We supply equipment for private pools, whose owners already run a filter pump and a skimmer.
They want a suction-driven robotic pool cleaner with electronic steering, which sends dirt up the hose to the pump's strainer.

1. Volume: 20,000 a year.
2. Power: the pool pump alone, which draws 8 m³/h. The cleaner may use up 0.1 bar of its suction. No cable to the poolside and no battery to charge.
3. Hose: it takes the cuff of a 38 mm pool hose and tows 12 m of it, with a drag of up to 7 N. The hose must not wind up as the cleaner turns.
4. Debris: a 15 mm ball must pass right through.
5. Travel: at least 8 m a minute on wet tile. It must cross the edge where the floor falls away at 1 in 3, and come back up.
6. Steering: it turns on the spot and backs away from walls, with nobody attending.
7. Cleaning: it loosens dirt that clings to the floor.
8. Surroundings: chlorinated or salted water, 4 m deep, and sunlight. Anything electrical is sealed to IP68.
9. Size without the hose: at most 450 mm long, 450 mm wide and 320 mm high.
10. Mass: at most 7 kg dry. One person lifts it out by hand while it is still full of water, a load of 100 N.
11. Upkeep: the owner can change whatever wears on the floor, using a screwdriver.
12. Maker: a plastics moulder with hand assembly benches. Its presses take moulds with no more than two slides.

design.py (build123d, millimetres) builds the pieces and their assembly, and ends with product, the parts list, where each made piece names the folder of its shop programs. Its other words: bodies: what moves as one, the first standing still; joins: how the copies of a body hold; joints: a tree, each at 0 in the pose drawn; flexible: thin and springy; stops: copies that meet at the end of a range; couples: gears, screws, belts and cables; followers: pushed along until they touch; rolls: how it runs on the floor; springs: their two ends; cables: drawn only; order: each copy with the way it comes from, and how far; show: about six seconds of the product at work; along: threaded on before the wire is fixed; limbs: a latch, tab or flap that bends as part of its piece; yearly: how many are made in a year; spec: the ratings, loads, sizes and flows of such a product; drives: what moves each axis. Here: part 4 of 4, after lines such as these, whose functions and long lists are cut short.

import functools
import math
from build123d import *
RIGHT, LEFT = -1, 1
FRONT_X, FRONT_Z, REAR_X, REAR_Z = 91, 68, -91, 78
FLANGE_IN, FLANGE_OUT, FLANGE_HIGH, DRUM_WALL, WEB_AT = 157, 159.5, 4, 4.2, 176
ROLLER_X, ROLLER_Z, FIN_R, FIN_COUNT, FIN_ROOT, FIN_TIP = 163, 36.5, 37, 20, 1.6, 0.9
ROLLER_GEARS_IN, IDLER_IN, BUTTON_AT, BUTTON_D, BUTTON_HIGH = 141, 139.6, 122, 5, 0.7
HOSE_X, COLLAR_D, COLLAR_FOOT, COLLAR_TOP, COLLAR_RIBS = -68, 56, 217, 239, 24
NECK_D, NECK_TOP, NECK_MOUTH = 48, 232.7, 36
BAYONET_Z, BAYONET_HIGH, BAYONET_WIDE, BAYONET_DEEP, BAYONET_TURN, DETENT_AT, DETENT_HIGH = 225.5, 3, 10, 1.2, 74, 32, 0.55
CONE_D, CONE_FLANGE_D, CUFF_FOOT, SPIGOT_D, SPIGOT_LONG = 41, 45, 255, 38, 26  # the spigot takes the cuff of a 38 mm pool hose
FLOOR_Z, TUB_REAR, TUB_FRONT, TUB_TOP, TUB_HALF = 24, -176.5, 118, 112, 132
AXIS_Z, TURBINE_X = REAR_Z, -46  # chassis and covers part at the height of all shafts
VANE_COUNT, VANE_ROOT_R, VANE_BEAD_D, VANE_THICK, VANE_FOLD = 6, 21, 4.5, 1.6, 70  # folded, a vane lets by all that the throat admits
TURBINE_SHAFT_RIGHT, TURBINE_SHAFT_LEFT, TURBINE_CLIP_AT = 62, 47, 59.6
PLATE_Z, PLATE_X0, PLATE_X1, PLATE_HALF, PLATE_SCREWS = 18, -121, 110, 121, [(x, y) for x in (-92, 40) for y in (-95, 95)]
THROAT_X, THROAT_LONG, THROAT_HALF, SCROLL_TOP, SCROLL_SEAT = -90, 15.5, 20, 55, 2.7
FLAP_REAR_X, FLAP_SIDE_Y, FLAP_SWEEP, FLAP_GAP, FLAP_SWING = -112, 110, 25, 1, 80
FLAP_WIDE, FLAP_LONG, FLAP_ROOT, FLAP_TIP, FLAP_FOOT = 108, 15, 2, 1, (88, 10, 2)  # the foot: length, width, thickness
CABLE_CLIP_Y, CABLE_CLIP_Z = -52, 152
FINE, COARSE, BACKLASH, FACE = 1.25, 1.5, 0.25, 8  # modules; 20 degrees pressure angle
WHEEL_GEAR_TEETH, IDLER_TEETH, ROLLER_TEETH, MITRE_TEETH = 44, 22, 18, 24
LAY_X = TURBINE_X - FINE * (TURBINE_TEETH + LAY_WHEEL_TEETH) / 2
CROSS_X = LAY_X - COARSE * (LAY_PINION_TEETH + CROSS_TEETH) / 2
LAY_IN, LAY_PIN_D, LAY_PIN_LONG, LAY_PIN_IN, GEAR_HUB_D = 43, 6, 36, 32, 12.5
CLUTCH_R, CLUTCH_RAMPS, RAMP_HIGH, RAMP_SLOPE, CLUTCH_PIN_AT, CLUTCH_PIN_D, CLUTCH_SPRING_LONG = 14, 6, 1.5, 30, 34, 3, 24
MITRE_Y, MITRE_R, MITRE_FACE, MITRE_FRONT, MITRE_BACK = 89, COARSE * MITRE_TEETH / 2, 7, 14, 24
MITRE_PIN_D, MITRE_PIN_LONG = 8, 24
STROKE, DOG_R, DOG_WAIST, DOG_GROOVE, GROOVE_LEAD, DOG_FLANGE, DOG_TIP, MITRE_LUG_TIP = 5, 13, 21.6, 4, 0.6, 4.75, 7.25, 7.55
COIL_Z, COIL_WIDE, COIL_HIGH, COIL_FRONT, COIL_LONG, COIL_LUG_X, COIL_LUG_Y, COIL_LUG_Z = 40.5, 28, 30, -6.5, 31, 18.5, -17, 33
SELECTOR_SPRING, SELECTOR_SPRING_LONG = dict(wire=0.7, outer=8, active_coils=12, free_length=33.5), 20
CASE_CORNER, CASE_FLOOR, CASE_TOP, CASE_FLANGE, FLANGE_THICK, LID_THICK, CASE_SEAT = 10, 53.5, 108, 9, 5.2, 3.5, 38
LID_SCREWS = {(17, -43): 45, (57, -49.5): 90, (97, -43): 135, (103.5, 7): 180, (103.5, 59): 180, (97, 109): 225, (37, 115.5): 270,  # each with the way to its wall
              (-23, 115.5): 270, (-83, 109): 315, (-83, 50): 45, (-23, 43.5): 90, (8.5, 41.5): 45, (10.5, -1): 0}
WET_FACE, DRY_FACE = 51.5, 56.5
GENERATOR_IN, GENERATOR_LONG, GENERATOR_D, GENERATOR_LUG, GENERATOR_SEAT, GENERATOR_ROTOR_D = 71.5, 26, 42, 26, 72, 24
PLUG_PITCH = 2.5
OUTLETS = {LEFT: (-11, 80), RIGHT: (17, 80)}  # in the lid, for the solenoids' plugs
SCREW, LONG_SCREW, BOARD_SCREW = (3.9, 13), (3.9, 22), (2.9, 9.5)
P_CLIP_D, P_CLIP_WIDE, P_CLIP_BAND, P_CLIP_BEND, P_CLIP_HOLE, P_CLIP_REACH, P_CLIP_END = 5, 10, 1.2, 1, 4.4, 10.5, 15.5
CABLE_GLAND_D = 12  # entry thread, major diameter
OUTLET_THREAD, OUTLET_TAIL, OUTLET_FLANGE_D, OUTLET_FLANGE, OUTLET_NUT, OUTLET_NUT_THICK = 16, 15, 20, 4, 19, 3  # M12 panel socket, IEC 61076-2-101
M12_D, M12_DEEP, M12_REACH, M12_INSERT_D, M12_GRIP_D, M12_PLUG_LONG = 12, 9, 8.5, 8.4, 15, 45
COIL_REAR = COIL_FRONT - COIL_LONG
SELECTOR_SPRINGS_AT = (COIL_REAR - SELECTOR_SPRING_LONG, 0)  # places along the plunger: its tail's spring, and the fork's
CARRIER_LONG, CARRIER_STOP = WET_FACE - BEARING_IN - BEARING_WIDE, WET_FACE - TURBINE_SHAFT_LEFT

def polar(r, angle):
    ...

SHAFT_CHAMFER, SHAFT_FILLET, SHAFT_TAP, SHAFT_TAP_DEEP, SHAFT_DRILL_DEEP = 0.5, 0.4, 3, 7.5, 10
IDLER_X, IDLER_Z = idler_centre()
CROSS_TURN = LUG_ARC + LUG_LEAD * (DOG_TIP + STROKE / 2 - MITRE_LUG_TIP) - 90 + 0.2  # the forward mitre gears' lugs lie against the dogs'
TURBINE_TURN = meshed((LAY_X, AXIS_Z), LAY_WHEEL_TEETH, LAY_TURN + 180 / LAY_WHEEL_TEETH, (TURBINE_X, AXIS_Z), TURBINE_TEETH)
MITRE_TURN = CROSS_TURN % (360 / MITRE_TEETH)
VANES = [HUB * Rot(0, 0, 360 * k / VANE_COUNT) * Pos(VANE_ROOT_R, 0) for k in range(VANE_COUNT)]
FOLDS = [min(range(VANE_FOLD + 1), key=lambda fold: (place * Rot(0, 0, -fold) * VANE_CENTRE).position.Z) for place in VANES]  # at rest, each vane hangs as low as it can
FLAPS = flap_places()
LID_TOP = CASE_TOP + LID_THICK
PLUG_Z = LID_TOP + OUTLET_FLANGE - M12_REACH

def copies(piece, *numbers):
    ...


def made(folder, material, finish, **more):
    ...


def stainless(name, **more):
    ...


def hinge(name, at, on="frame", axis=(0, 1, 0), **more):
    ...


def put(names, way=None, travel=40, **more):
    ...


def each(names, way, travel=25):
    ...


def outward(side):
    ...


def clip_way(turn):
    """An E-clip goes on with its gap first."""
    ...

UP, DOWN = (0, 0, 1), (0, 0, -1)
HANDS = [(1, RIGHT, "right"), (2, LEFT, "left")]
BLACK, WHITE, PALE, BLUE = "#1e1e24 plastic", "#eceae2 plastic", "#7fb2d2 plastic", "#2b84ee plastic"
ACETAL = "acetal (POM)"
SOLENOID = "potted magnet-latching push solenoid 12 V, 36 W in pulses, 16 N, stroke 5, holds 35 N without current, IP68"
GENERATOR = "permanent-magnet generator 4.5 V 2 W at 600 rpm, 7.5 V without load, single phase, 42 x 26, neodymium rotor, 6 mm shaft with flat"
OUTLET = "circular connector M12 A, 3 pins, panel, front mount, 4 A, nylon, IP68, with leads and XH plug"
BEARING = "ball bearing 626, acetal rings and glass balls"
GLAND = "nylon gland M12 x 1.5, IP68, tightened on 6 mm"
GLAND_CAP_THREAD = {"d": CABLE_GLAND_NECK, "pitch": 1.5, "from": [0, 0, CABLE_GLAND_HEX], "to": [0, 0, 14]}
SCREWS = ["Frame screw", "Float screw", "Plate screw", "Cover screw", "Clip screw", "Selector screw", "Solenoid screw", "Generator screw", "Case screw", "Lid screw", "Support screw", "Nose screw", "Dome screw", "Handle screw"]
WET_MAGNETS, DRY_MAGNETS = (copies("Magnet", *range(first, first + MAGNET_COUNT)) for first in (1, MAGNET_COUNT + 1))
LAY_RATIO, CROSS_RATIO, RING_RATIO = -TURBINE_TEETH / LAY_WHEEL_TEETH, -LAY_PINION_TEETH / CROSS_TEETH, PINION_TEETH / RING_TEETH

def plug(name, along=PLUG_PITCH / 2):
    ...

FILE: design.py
def solenoid_cable(side, way):
    """From its plug on the lid to the solenoid. The right one crosses the open gears, and a clip holds it clear of them."""
    y, top = side * (MITRE_Y + COIL_REAR + 7), AXIS_Z + COIL_Z + COIL_HIGH / 2 + 5
    return {"d": P_CLIP_D, "finish": "black rubber", "through": [["frame", [*OUTLETS[side], PLUG_Z + M12_PLUG_LONG], UP], *[["frame", at, ahead] for at, ahead in way], ["frame", [CROSS_X, y, top], DOWN]]}


def on_plunger(side, along):
    return [CROSS_X, side * (MITRE_Y + along), AXIS_Z + COIL_Z]


def flap_limb(number, place):
    """The blade bends just under its foot; a positive angle draws it in under the belly."""
    bend, along = -FLAP_FOOT[2] - FLAP_ROOT, Plane(place).x_dir
    inward = math.copysign(1, along.cross(Vector(DOWN)).dot(-place.position))
    return {"name": f"flap {number}", "of": f"Skirt flap-{number}", "box": [[-FLAP_WIDE, -FLAP_ROOT, -FLAP_LONG - 1], [FLAP_WIDE, FLAP_ROOT, bend]],
            "at": list((place * Pos(0, 0, bend)).position), "axis": list(along * inward), "range": [-FLAP_SWING, FLAP_SWING]}


product = {
    "name": "Suction-driven robotic pool cleaner with electronic steering",
    "yearly": 20000,
    "pieces": {
        "Chassis": made("chassis", "ABS", BLACK),
        "Right frame": made("right_frame", "PP-GF30", "#a9bccb plastic"),
        "Left frame": made("left_frame", "PP-GF30", "#a9bccb plastic"),
        "Float": made("float", "foam", "white"),
        "Ballast": made("ballast", "stainless steel 316", "stainless steel"),
        "Inlet plate": made("inlet_plate", "ABS", BLACK),
        "Skirt flap": made("skirt_flap", "rubber EPDM", "black rubber"),
        "Turbine hub": made("turbine_hub", ACETAL, WHITE),
        "Vane": made("vane", "PP", WHITE),
        "Turbine shaft": made("turbine_shaft", "stainless steel 316", "stainless steel", threads=[
            {"male": False, "d": SHAFT_TAP, "pitch": 0.5, "from": [0, 0, -TURBINE_SHAFT_LEFT], "to": [0, 0, SHAFT_TAP_DEEP - TURBINE_SHAFT_LEFT]}]),
        "Turbine pinion": made("turbine_pinion", ACETAL, WHITE),
        "Turbine cover": made("turbine_cover", "ABS", WHITE),
        "Lay gear": made("lay_gear", ACETAL, WHITE),
        "Cross shaft": made("cross_shaft", "stainless steel 316", "stainless steel"),
        "Clutch gear": made("clutch_gear", ACETAL, WHITE),
        "Clutch plate": made("clutch_plate", ACETAL, WHITE),
        "Clutch spring": made("clutch_spring", "stainless steel 316", "stainless steel"),
        "Forward mitre gear": made("forward_mitre", ACETAL, WHITE),

        "Reverse mitre gear": made("reverse_mitre", ACETAL, WHITE),
        "Idler mitre gear": made("idler_mitre", ACETAL, WHITE),
        "Half shaft": made("half_shaft", "stainless steel 316", "stainless steel"),
        "Dog hub": made("dog_hub", ACETAL, WHITE),
        "Dog": made("dog", ACETAL, WHITE),
        "Drive pinion": made("drive_pinion", ACETAL, WHITE),
        "Selector cover": made("selector_cover", "ABS", WHITE),
        "Fork": made("fork", ACETAL, WHITE),
        "Selector spring": made("selector_spring", "stainless steel 316", "stainless steel"),
        "Magnet rotor": made("magnet_rotor", "ABS", WHITE),
        "Case": made("case", "PP-GF30", BLACK),
        "Case lid": made("case_lid", "PP-GF30", BLACK),
        "Case gasket": made("case_gasket", "silicone", "red rubber"),  # 40 Shore A
        "Board": made("board", "FR4", "green"),
        "Light pipe": made("light_pipe", "acrylic", "clear"),
        "Axle": made("axle", "stainless steel 316", "stainless steel"),
        "Front wheel": made("front_wheel", ACETAL, BLACK),
        "Rear wheel": made("rear_wheel", ACETAL, BLACK),
        "Front disc": made("front_disc", "PP", PALE),  # stabilised against sunlight
        "Rear disc": made("rear_disc", "PP", PALE),  # stabilised against sunlight
        "Track": made("track", "rubber EPDM", "black rubber"),
        "Wheel gear": made("wheel_gear", ACETAL, WHITE),
        "Roller idler": made("roller_idler", ACETAL, WHITE),
        "Roller gear end": made("roller_gear_end", ACETAL, WHITE),
        "Roller plain end": made("roller_plain_end", ACETAL, WHITE),
        "Roller tube": made("roller_tube", "PVC", "grey plastic"),
        "Roller sleeve": made("roller_sleeve", "rubber EPDM", "black rubber"),
        "Right support": made("right_support", "PP-GF30", BLACK),
        "Left support": made("left_support", "PP-GF30", BLACK),
        "Nose": made("nose", "ASA", "#26272f plastic"),
        "Dome": made("dome", "ASA", BLUE),
        "Handle": made("handle", "PC", "#2c4f9e plastic"),  # stabilised against sunlight
        "Handle grip": made("handle_grip", "PC", "#2c4f9e plastic"),  # stabilised against sunlight
        "Crown lens": made("crown_lens", "PC", "#1d4a5a plastic"),  # stabilised against sunlight
        "Swivel cone": made("swivel_cone", ACETAL, "#a9c0d0 plastic"),  # stabilised against sunlight
        "Collar": made("collar", ACETAL, BLACK),  # stabilised against sunlight
        "Thrust washer": {"bought": "PTFE thrust washer 36 x 45 x 1", "material": "PTFE", "finish": WHITE, "grams": 1.3},
        "Hose": {"bought": "corrugated pool hose 38 mm, with cuff", "material": "TPE", "finish": "#b5c6cc plastic", "grams": 40},
        "Cable clip": {"bought": "nylon P-clip 5 mm, 10 wide, M4, black", "material": "pa6", "finish": "black plastic", "grams": 0.6, "flexible": True},
        "Bearing inner ring": {"bought": BEARING, "material": ACETAL, "finish": WHITE, "grams": 0.8},
        "Bearing outer ring": {"bought": BEARING, "material": ACETAL, "finish": WHITE, "grams": 1.6},
        **{name: {"bought": "flanged plain bush 8 x 10 x 5.5, flange 15, plastic, for use under water", "material": "PBT with solid lubricant", "finish": "dark grey plastic", "grams": 0.37} for name in ("Gearbox bush", "Frame bush")},
        "Wheel bush": {"bought": "flanged plain bush 10 x 12 x 10, flange 18, plastic, for use under water", "material": "PBT with solid lubricant", "finish": "dark grey plastic", "grams": 0.7},
        "Solenoid": {"bought": SOLENOID, "material": "copper, iron and magnet potted in epoxy", "finish": BLACK, "grams": 115},
        "Plunger": {"bought": SOLENOID, "material": "stainless steel 316", "finish": "stainless steel", "grams": 27},
        "Solenoid plug": {"bought": "moulded cable plug M12 A, 3 pins, straight, 4 A, IP68", "material": "pa6", "finish": BLACK, "grams": 9, "threads": [
            {"male": True, "d": M12_D, "pitch": 1, "from": [0, 0, 0], "to": [0, 0, M12_REACH]}]},
        "Outlet": {"bought": OUTLET, "material": "pa6", "finish": BLACK, "grams": 6, "threads": [
            {"male": True, "d": OUTLET_THREAD, "pitch": 1.5, "from": [0, 0, -OUTLET_TAIL], "to": [0, 0, 0]},
            {"male": False, "d": M12_D, "pitch": 1, "from": [0, 0, OUTLET_FLANGE - M12_DEEP], "to": [0, 0, OUTLET_FLANGE]}]},
        "Outlet nut": {"bought": OUTLET, "material": "pa6", "finish": BLACK, "grams": 0.4, "threads": [
            {"male": False, "d": OUTLET_THREAD, "pitch": 1.5, "from": [0, 0, -LID_THICK - OUTLET_NUT_THICK], "to": [0, 0, -LID_THICK]}]},
        "Generator": {"bought": GENERATOR, "material": "steel and copper", "finish": "zinc steel", "grams": 145},
        "Generator rotor": {"bought": GENERATOR, "material": "steel and neodymium", "finish": "steel", "grams": 64, "threads": [
            {"male": False, "d": SHAFT_TAP, "pitch": 0.5, "from": [0, 0, DRY_FACE + CARRIER_STOP], "to": [0, 0, DRY_FACE + CARRIER_STOP + SHAFT_TAP_DEEP]}]},
        "Magnet": {"bought": "neodymium disc magnet 8 x 3, epoxy-encapsulated", "material": "neodymium", "finish": "black", "grams": 1.1},
        "Gland": {"bought": GLAND, "material": "pa6", "finish": "light grey", "grams": 2.0, "threads": [
            {"male": True, "d": CABLE_GLAND_D, "pitch": 1.5, "from": [0, 0, 1], "to": [0, 0, -7]}, {"male": True, **GLAND_CAP_THREAD}]},
        "Gland seal": {"bought": GLAND, "material": "rubber", "finish": "black", "grams": 0.6},
        "Gland cap": {"bought": GLAND, "material": "pa6", "finish": "light grey", "grams": 1.3, "threads": [{"male": False, **GLAND_CAP_THREAD}]},
        "Gland nut": {"bought": GLAND, "material": "pa6", "finish": "light grey", "grams": 1.0, "threads": [{"male": False, "d": 12, "pitch": 1.5, "from": [0, 0, -2], "to": [0, 0, -7]}]},
        "Lay pin": stainless(f"ISO2338 {LAY_PIN_D}x{LAY_PIN_LONG}"),
        "Mitre pin": stainless(f"half-length grooved pin ISO 8745, {MITRE_PIN_D} x {MITRE_PIN_LONG}", grams=9.4),  # its ridges bite into the boss, and are not drawn
        "Clutch pin": stainless(f"ISO2338 {CLUTCH_PIN_D}x12"),
        "Clutch washer": stainless("ISO7089 M8"),
        "Float washer": stainless("large washer ISO 7093, 4.3 x 12 x 1", grams=0.8),
        "Plunger clip": stainless("DIN6799 4"),
        "Turbine clip": stainless("DIN6799 4"),
        "Cross shaft clip": stainless("DIN6799 6"),
        "Half shaft clip": stainless("DIN6799 6"),
        "Axle clip": stainless("DIN6799 8"),
        "Rotor screw": stainless("ISO7380 M3x8 with locking patch"),
        "Ballast screw": stainless("TAPPING %gx%g" % LONG_SCREW),
        "Board screw": stainless("TAPPING %gx%g" % BOARD_SCREW),
        **{name: stainless("TAPPING %gx%g" % SCREW) for name in SCREWS},
    },
    "bodies": {
        "frame": ["Chassis-1"],
        "turbine": ["Turbine hub-1", "Turbine shaft-1", "Turbine pinion-1", "Turbine clip-1", "Magnet rotor-1", "Rotor screw-1", *copies("Bearing inner ring", 1, 2), *WET_MAGNETS],
        **{f"vane {k}": [f"Vane-{k}"] for k in range(1, VANE_COUNT + 1)},
        "generator": ["Generator rotor-1", "Magnet rotor-2", "Rotor screw-2", *DRY_MAGNETS],
        "lay gear": ["Lay gear-1"],
        "cross shaft": ["Cross shaft-1", "Clutch gear-1", "Clutch plate-1", "Clutch pin-1", "Clutch spring-1", "Clutch washer-1", *copies("Cross shaft clip", 1, 2, 3, 4), *copies("Forward mitre gear", 1, 2)],
        **{f"{hand} {body}": members for n, _, hand in HANDS for body, members in {
            "idler mitre": [f"Idler mitre gear-{n}"],
            "reverse mitre": [f"Reverse mitre gear-{n}"],
            "half shaft": [f"Half shaft-{n}", f"Half shaft clip-{n}", f"Dog hub-{n}", f"Drive pinion-{n}"],
            "dog": [f"Dog-{n}"],
            "selector": [f"Plunger-{n}", *copies("Plunger clip", n, n + 2)],
            "fork": [f"Fork-{n}"],
            "rear wheel": [f"Rear wheel-{n}", f"Rear disc-{n}", *copies("Wheel bush", 2 * n + 3, 2 * n + 4)],
            "front wheel": [f"Front wheel-{n}", f"Front disc-{n}", *copies("Wheel bush", 2 * n - 1, 2 * n), *["Wheel gear-1"] * (n == 1)]}.items()},
        "roller idler": ["Roller idler-1"],
        "roller": ["Roller tube-1", "Roller gear end-1", "Roller plain end-1", *copies("Roller sleeve", 1, 2)],
        "swivel": ["Swivel cone-1", "Hose-1"],
    },
    "joins": [
        *[[f"Mitre pin-{n}", "Chassis-1", "press"] for n in (1, 2)],
        *[[f"Axle-{n + k}", f"{hand.title()} frame-1", "press"] for n, _, hand in HANDS for k in (0, 2)],
        *[[f"Frame bush-{n}", f"{hand.title()} frame-1", "press"] for n, _, hand in HANDS],
        *[[f"Wheel bush-{2 * n - k + 4 * rear}", f"{wheel_name}-{n}", "press"] for n in (1, 2) for k in (0, 1) for rear, wheel_name in enumerate(("Front wheel", "Rear wheel"))],
        *[[f"{end} disc-{n}", f"{end} wheel-{n}", "snap"] for end in ("Front", "Rear") for n in (1, 2)],
        *[[f"Skirt flap-{k}", "Inlet plate-1", "snap"] for k in range(1, len(FLAPS) + 1)],
        *[[f"Roller sleeve-{n}", "Roller tube-1", "press"] for n in (1, 2)],
        ["Roller gear end-1", "Roller tube-1", "snap"], ["Roller plain end-1", "Roller tube-1", "snap"],
        ["Collar-1", "Turbine cover-1", "snap"],  # a bayonet that turns past a detent
        *[[name, rotor, "glue"] for rotor, names in (("Magnet rotor-1", WET_MAGNETS), ("Magnet rotor-2", DRY_MAGNETS)) for name in names],
        ["Clutch pin-1", "Cross shaft-1", "press"], ["Hose-1", "Swivel cone-1", "press"],
        ["Light pipe-1", "Gland seal-1", "clamp"], ["Crown lens-1", "Dome-1", "glue"], ["Handle grip-1", "Handle-1", "weld"],
    ],
    "joints": [
        hinge("turbine", (TURBINE_X, 0, AXIS_Z)),
        *[hinge(f"vane {k + 1}", place.position, on="turbine", range=[fold - VANE_FOLD, fold], holds_by="load") for k, (place, fold) in enumerate(zip(VANES, FOLDS))],
        hinge("generator", (TURBINE_X, GENERATOR_IN, AXIS_Z)),
        hinge("lay gear", (LAY_X, -LAY_IN - FACE, AXIS_Z)),
        hinge("cross shaft", (CROSS_X, 0, AXIS_Z)),
        *[joint for _, side, hand in HANDS for joint in (
            hinge(f"{hand} idler mitre", (CROSS_X, side * MITRE_Y, AXIS_Z - MITRE_R), axis=(0, 0, -side)),
            hinge(f"{hand} reverse mitre", (CROSS_X, side * (MITRE_Y + MITRE_R), AXIS_Z)),
            hinge(f"{hand} half shaft", (CROSS_X, side * TUB_HALF, AXIS_Z)),
            {**hinge(f"{hand} selector", on_plunger(side, 0), axis=outward(side), range=[0, STROKE]), "type": "slide"},
            {**hinge(f"{hand} fork", on_plunger(side, 0), on=f"{hand} selector", axis=outward(side), range=[-STROKE, 0]), "type": "slide"},
            {**hinge(f"{hand} dog", (CROSS_X, side * MITRE_Y, AXIS_Z), on=f"{hand} half shaft", axis=outward(side), range=[0, STROKE]), "type": "slide"},
            hinge(f"{hand} rear wheel", (REAR_X, side * WEB_AT, REAR_Z)),
            hinge(f"{hand} front wheel", (FRONT_X, side * WEB_AT, FRONT_Z)))],
        hinge("roller idler", (IDLER_X, -ROLLER_GEARS_IN, IDLER_Z)),
        hinge("roller", (ROLLER_X, 0, ROLLER_Z)),
        hinge("swivel", (HOSE_X, 0, NECK_TOP), axis=UP),
    ],
    "limbs": [flap_limb(number, place) for number, place in enumerate(FLAPS[:4], 1)],  # those that stand across the way; the side flaps only buckle on a crest
    "stops": [
        *[{"joint": f"vane {k}", "at": at, "between": [f"Vane-{k}", "Turbine hub-1"]} for k, fold in enumerate(FOLDS, 1) for at in (fold - VANE_FOLD, fold)],
        *[{"joint": f"{hand} selector", "at": at, "between": [f"Plunger-{n}", f"Solenoid-{n}"]} for n, _, hand in HANDS for at in (0, STROKE)],
        *[{"joint": f"{hand} fork", "at": 0, "between": [f"Fork-{n}", f"Plunger clip-{n + 2}"]} for n, _, hand in HANDS],
    ],
    "couples": [
        {"follows": "generator", "drive": "turbine", "ratio": 1, "between": ["Magnet rotor-2", "Magnet rotor-1"]},  # no teeth: magnets pass 0.14 N m through the case's wall
        {"follows": "lay gear", "drive": "turbine", "ratio": LAY_RATIO, "between": ["Lay gear-1", "Turbine pinion-1"]},
        {"follows": "cross shaft", "drive": "lay gear", "ratio": CROSS_RATIO, "between": ["Clutch gear-1", "Lay gear-1"]},
        *[couple for n, _, hand in HANDS for couple in (
            {"follows": f"{hand} idler mitre", "drive": "cross shaft", "ratio": 1, "between": [f"Idler mitre gear-{n}", f"Forward mitre gear-{n}"]},
            {"follows": f"{hand} reverse mitre", "drive": f"{hand} idler mitre", "ratio": -1, "between": [f"Reverse mitre gear-{n}", f"Idler mitre gear-{n}"]},
            {"follows": f"{hand} half shaft", "drive": "cross shaft", "ratio": 1, "between": [f"Dog-{n}", f"Forward mitre gear-{n}"]},  # in forward; shifted, the dog takes the reverse gear and the ratio is -1
            {"follows": f"{hand} dog", "drive": f"{hand} selector", "ratio": 1, "between": [f"Dog-{n}", f"Fork-{n}"]},  # lug on lug, the dog waits and the fork's spring yields
            {"follows": f"{hand} rear wheel", "drive": f"{hand} half shaft", "ratio": RING_RATIO, "between": [f"Rear wheel-{n}", f"Drive pinion-{n}"]},
            {"follows": f"{hand} front wheel", "drive": f"{hand} rear wheel", "between": [f"Front wheel-{n}", f"Rear wheel-{n}"], "belt": f"Track-{n}"})],
        {"follows": "roller idler", "drive": "right front wheel", "ratio": -WHEEL_GEAR_TEETH / IDLER_TEETH, "between": ["Roller idler-1", "Wheel gear-1"]},
        {"follows": "roller", "drive": "roller idler", "ratio": -IDLER_TEETH / ROLLER_TEETH, "between": ["Roller gear end-1", "Roller idler-1"]},
    ],
    "followers": [{"joint": f"{hand} fork", "between": [f"Fork-{n}", f"Plunger clip-{n + 2}"], "toward": 1} for n, _, hand in HANDS],
    "springs": [spring for n, side, hand in HANDS for spring in (
        {"copy": f"Selector spring-{n}", "from": [f"{hand} selector", on_plunger(side, SELECTOR_SPRINGS_AT[0])], "to": ["frame", on_plunger(side, COIL_REAR)]},
        {"copy": f"Selector spring-{n + 2}", "from": [f"{hand} selector", on_plunger(side, SELECTOR_SPRINGS_AT[1])], "to": [f"{hand} fork", on_plunger(side, SELECTOR_SPRING_LONG)]})],
    "rolls": {"along": [1, 0, 0], "wheels": [[f"{hand} rear wheel", f"Rear wheel-{n}"] for n, _, hand in HANDS], "driven_by": "right rear wheel"},
    # 8 m3/h leave the throat at 3.6 m/s and meet vanes that run at 2.3 m/s: 0.09 N m at 600 rpm, after losses. The vanes fold on their way back, and so carry 7 m3/h round.
    # The generator takes 0.005 N m, and 0.055 for the 1.3 s in which it refills the capacitors. The rest gives up to 25 N of pull at 0.15 m/s.
    # The flaps keep 580 Pa under the belly: 24 N, and 30 with the flooded weight. On wet tile the tracks grip with half of that, and the hose may pull with 8 N.
    "drives": [
        {"joint": "turbine", "by": ["Turbine cover-1", "Turbine hub-1"], "rated": 0.09, "peak": 0.18, "speed": 3600},
        *[{"joint": f"{hand} selector", "by": [f"Solenoid-{n}", f"Plunger-{n}"], "rated": 16, "peak": 16, "speed": 250} for n, _, hand in HANDS],
    ],
    # Supply: the generator, 7.5 V without load and 4.5 V at 0.45 A, by a pair of wires to J1 and a bridge of Schottky diodes. Running free, it gives 11.7 V.
    # 15 V rail: a converter that steps up, or down when the turbine runs free, fills four capacitors, and then passes only the 12 mA that the board takes. The capacitors give 3.2 A in pulses.
    # 3.3 V rail, 10 mA: the regulator on the board, for controller, tilt sensor and lamp. The generator's frequency is the turbine's speed signal.
    # Left solenoid: bridge U4, J2, two wires to its outlet in the lid, plug and two-core cable. Right solenoid: bridge U5, J3 and the same.
    # A pulse of 40 ms latches a solenoid, 1.5 s after the other; its stroke takes 20 ms, and the fork's spring finishes the shift. A reversed pulse lets it go.
    # There is no brake and no stop button: when the pump stops, turbine and supply stop. The controller starts by setting both selectors to forward.
    "cables": [
        *[{"d": 1.6, "finish": colour, "through": [["frame", [TURBINE_X + polar(GENERATOR_D / 2, 30)[0], GENERATOR_IN + GENERATOR_LONG - 6 + along, AXIS_Z + GENERATOR_D / 4], [1, 0, 0]],
                                                   ["frame", [18, GENERATOR_IN + GENERATOR_LONG - 6 + along, AXIS_Z + 8], [1, 0, 0]], ["frame", plug("generator", along), DOWN]]}
          for colour, along in (("red rubber", 0), ("black rubber", PLUG_PITCH))],
        *[{"d": 1.6, "finish": colour, "through": [["frame", [OUTLETS[side][0], OUTLETS[side][1] + along - PLUG_PITCH / 2, LID_TOP - OUTLET_TAIL], DOWN],
                                                   ["frame", [27, 62 + along - 2 * side, 88 - 4 * side], [0.4, -0.9, 0]], ["frame", plug(f"{hand} solenoid", along), DOWN]]}
          for _, side, hand in HANDS for colour, along in (("brown rubber", 0), ("blue rubber", PLUG_PITCH))],
        solenoid_cable(LEFT, [([-32, 78, 172], [-1, 0, 0]), ([-114, 60, 160], [-1, 0, 0])]),
        solenoid_cable(RIGHT, [([17, 59, 172], [0, -1, 0]), ([17, -30, 166], [0, -1, 0]), ([-16, -62.5, 160], [-1, 0, 0]),
                               *[([x, CABLE_CLIP_Y - P_CLIP_REACH, CABLE_CLIP_Z + P_CLIP_BAND + P_CLIP_D / 2], [-1, 0, 0]) for x in (LAY_X + 10, LAY_X - 27)]]),
    ],
    "order": [
        put("Chassis-1"),
        put(copies("Mitre pin", 1, 2), UP, 70), put(copies("Idler mitre gear", 1, 2), UP, 70),
        put("Ballast-1", UP, 90), put(copies("Ballast screw", 1, 2), UP, 90),
        {"group": "shafts", "steps": [
            put("Cross shaft-1"), put("Clutch pin-1", clip_way(CROSS_TURN), 15), put("Clutch plate-1", outward(RIGHT), 55), put("Clutch gear-1", outward(RIGHT), 45),
            put("Cross shaft clip-3", clip_way(CROSS_TURN), 15), put("Clutch spring-1", outward(LEFT), 125), put("Clutch washer-1", outward(LEFT), 100), put("Cross shaft clip-2", clip_way(CROSS_TURN), 15),
            *[step for n, side, hand in HANDS for step in (
                put(f"Gearbox bush-{2 * n - 1}", outward(side), 25), put(f"Forward mitre gear-{n}", outward(side), 25), put(f"Cross shaft clip-{7 - 3 * n}", clip_way(CROSS_TURN), 28),
                {"group": f"{hand} half shaft", "steps": [put(f"Half shaft-{n}"), put(f"Half shaft clip-{n}", clip_way(-MITRE_TURN), 15), put(f"Reverse mitre gear-{n}", outward(side), 85),
                                                         put(f"Gearbox bush-{2 * n}", outward(side), 70), put(f"Dog hub-{n}", outward(-side), 25), put(f"Dog-{n}", outward(-side), 20)]},
                put(f"@{hand} half shaft", outward(side), 20))]]},
        put("@shafts", UP, 75),
        put("Lay gear-1", path=[[5, 0, 0], [0, 0, 75]]), put("Lay pin-1", path=[[0, -33, 0], [0, 0, 45]]),
        {"group": "turbine", "steps": [
            put("Turbine hub-1"), *each(copies("Vane", *range(1, VANE_COUNT + 1)), outward(LEFT), 65), put("Turbine shaft-1", outward(RIGHT), 85),
            *[put([f"Bearing inner ring-{n}", f"Bearing outer ring-{n}"], outward(side), 35) for n, side, _ in HANDS],
            {"group": "wet rotor", "steps": [put("Magnet rotor-1"), put(WET_MAGNETS, outward(LEFT), 10)]}, put("@wet rotor", outward(LEFT), 15), put("Rotor screw-1", outward(LEFT), 15)]},
        put("@turbine", UP, 90), put("Turbine pinion-1", path=[[0, -26, 0], [0, 0, 55]]), put("Turbine clip-1", clip_way(TURBINE_TURN), 10),
        put("Turbine cover-1", UP, 60), put(copies("Cover screw", 1, 2, 3, 4), UP, 50), put("Cable clip-1", UP, 15), put("Clip screw-1", UP, 20),
        *[step for n, side, hand in HANDS for step in (
            {"group": f"{hand} selector", "steps": [
                put(f"Selector cover-{n}"),
                {"group": f"{hand} solenoid", "steps": [put([f"Solenoid-{n}", f"Plunger-{n}"]), put(f"Selector spring-{n}", outward(-side), 30), put(f"Plunger clip-{n}", UP, 10),
                                                       put(f"Selector spring-{n + 2}", outward(side), 40), put(f"Fork-{n}", outward(side), 50), put(f"Plunger clip-{n + 2}", UP, 10)]},
                put(f"@{hand} solenoid", UP, 45), put(copies("Solenoid screw", 2 * n - 1, 2 * n), UP)]},
            put(f"@{hand} selector", UP, 55))],
        put(copies("Selector screw", 1, 2, 3, 4), UP, 50),
        {"group": "case", "steps": [
            put("Case-1"),
            {"group": "generator", "steps": [put(["Generator-1", "Generator rotor-1"]), put("Magnet rotor-2", outward(RIGHT), 15), put("Rotor screw-2", outward(RIGHT), 15), put(DRY_MAGNETS, outward(RIGHT), 10)]},
            put("@generator", UP, 55), put(copies("Generator screw", 1, 2), UP, 55), put("Board-1", UP, 50), put(copies("Board screw", 1, 2, 3, 4), UP, 55), put("Case gasket-1", UP, 10),
            {"group": "lid", "steps": [put("Case lid-1"), put(["Gland-1", "Gland seal-1", "Gland cap-1"], UP, 15), put("Gland nut-1", DOWN, 15), put("Light pipe-1", UP, 45),
                                       put(copies("Outlet", 1, 2), UP, 20), put(copies("Outlet nut", 1, 2), DOWN, 20)]},
            put("@lid", UP, 20), put(copies("Lid screw", *range(1, len(LID_SCREWS) + 1)), UP, 20)]},
        put("@case", UP, 200), put(copies("Case screw", 1, 2, 3), DOWN, 30), put(copies("Solenoid plug", 1, 2), UP, 15),
        {"group": "belly", "steps": [put("Inlet plate-1"), *each(copies("Skirt flap", *range(1, len(FLAPS) + 1)), DOWN)]},
        put("@belly", DOWN, 40), put(copies("Plate screw", 1, 2, 3, 4), DOWN, 25),
        *[step for n, side, hand in HANDS for step in (
            {"group": f"{hand} frame", "steps": [put(f"{hand.title()} frame-1"), put(copies("Axle", n, n + 2), outward(-side), 75), put(f"Frame bush-{n}", outward(side), 10),
                                                 *each([f"Float-{n}", copies("Float washer", 2 * n - 1, 2 * n), copies("Float screw", 2 * n - 1, 2 * n)], outward(-side), 45)]},
            put(f"@{hand} frame", outward(side), 60), put(copies("Frame screw", *range(4 * n - 3, 4 * n + 1)), outward(side), 50), put(f"Drive pinion-{n}", outward(side), 15))],
        put("Nose-1", UP, 80), put(copies("Nose screw", 1, 2, 3, 4), DOWN, 60),
        {"group": "dome", "steps": [put("Dome-1"), {"group": "handle", "steps": [put("Handle-1"), put("Handle grip-1", DOWN, 25)]}, put("@handle", UP, 45),
                                    put(copies("Handle screw", 1, 2), DOWN, 20), put("Crown lens-1", UP, 25)]},
        put("@dome", UP, 140), put(copies("Dome screw", 1, 2, 3, 4), DOWN, 20),
        {"group": "roller", "steps": [put("Roller tube-1"), *[put(f"Roller sleeve-{n}", outward(side), 140) for n, side, _ in HANDS],
                                      put("Roller gear end-1", outward(RIGHT), 25), put("Roller plain end-1", outward(LEFT), 25)]},
        put("Left support-1", outward(LEFT), 30), put(copies("Support screw", 3, 4), outward(LEFT), 25),
        put("@roller", path=[[0, -18, 0], [80, 0, 0]]),
        {"group": "right support", "steps": [put("Right support-1"), put("Roller idler-1", outward(LEFT), 20)]},
        put("@right support", outward(RIGHT), 30), put(copies("Support screw", 1, 2), outward(RIGHT), 25),
        *[step for n, side, hand in HANDS for k, end in enumerate(("Front", "Rear")) for step in (
            {"group": f"{hand} {end.lower()} wheel", "steps": [put(f"{end} wheel-{n}"), *[put("Wheel gear-1", outward(-side), 15)] * (n == 1 and k == 0),
                                                              put(f"Wheel bush-{2 * n - 1 + 4 * k}", outward(-side), 15), put(f"Wheel bush-{2 * n + 4 * k}", outward(side), 20)]},
            put(f"@{hand} {end.lower()} wheel", outward(side), 55), put(f"Axle clip-{n + 2 * k}", path=[[-14, 0, 0], [0, side * 15, 0]]))],
        *[step for n, side, _ in HANDS for step in (put(f"Track-{n}", outward(side), 40), put([f"Front disc-{n}", f"Rear disc-{n}"], outward(side), 30))],
        put("Thrust washer-1", UP, 15), put("Swivel cone-1", UP, 15), put("Collar-1", UP, 70, turn={"at": [HOSE_X, 0, BAYONET_Z], "axis": UP, "angle": BAYONET_TURN}), put("Hose-1", UP, 35),
    ],
    "show": [
        {"move": {f"vane {k}": fold for k, fold in enumerate(FOLDS, 1) if fold}, "seconds": 0.3},
        {"move": {"turbine": 5400, "swivel": 90, "flap 1": 10, "flap 2": 10, "flap 3": 20, "flap 4": 20}, "seconds": 3, "steady": True},
        {"move": {"right selector": STROKE, "left selector": STROKE}, "light": True, "seconds": 0.5},
        {"move": {"right selector": 0, "left selector": 0}, "seconds": 0.5},
        {"move": {"turbine": 10800, "swivel": 240}, "seconds": 3, "steady": True},
    ],
    "spec": {
        "size": [395, 390, None],
        "grams": 6200,
        "volts": 12, "watts": 2, "ip": 68,  # of case and solenoids; the rest of the body floods
        "work": [{"drive": "turbine", "by": "fluid", "out": "right rear wheel", "travel": 12, "newtons": 1500, "rated": 90}],
        "loads": [{"on": "Handle-1", "newtons": 100, "way": UP}],  # lifted out of the pool, full of water
        "flows": [{"of": "water", "bar": 0.1, "in": [THROAT_X + THROAT_LONG / 2, 0, PLATE_Z + 2], "out": [HOSE_X, 0, CUFF_FOOT + SPIGOT_LONG + 20], "bore": 15}],
    },
}
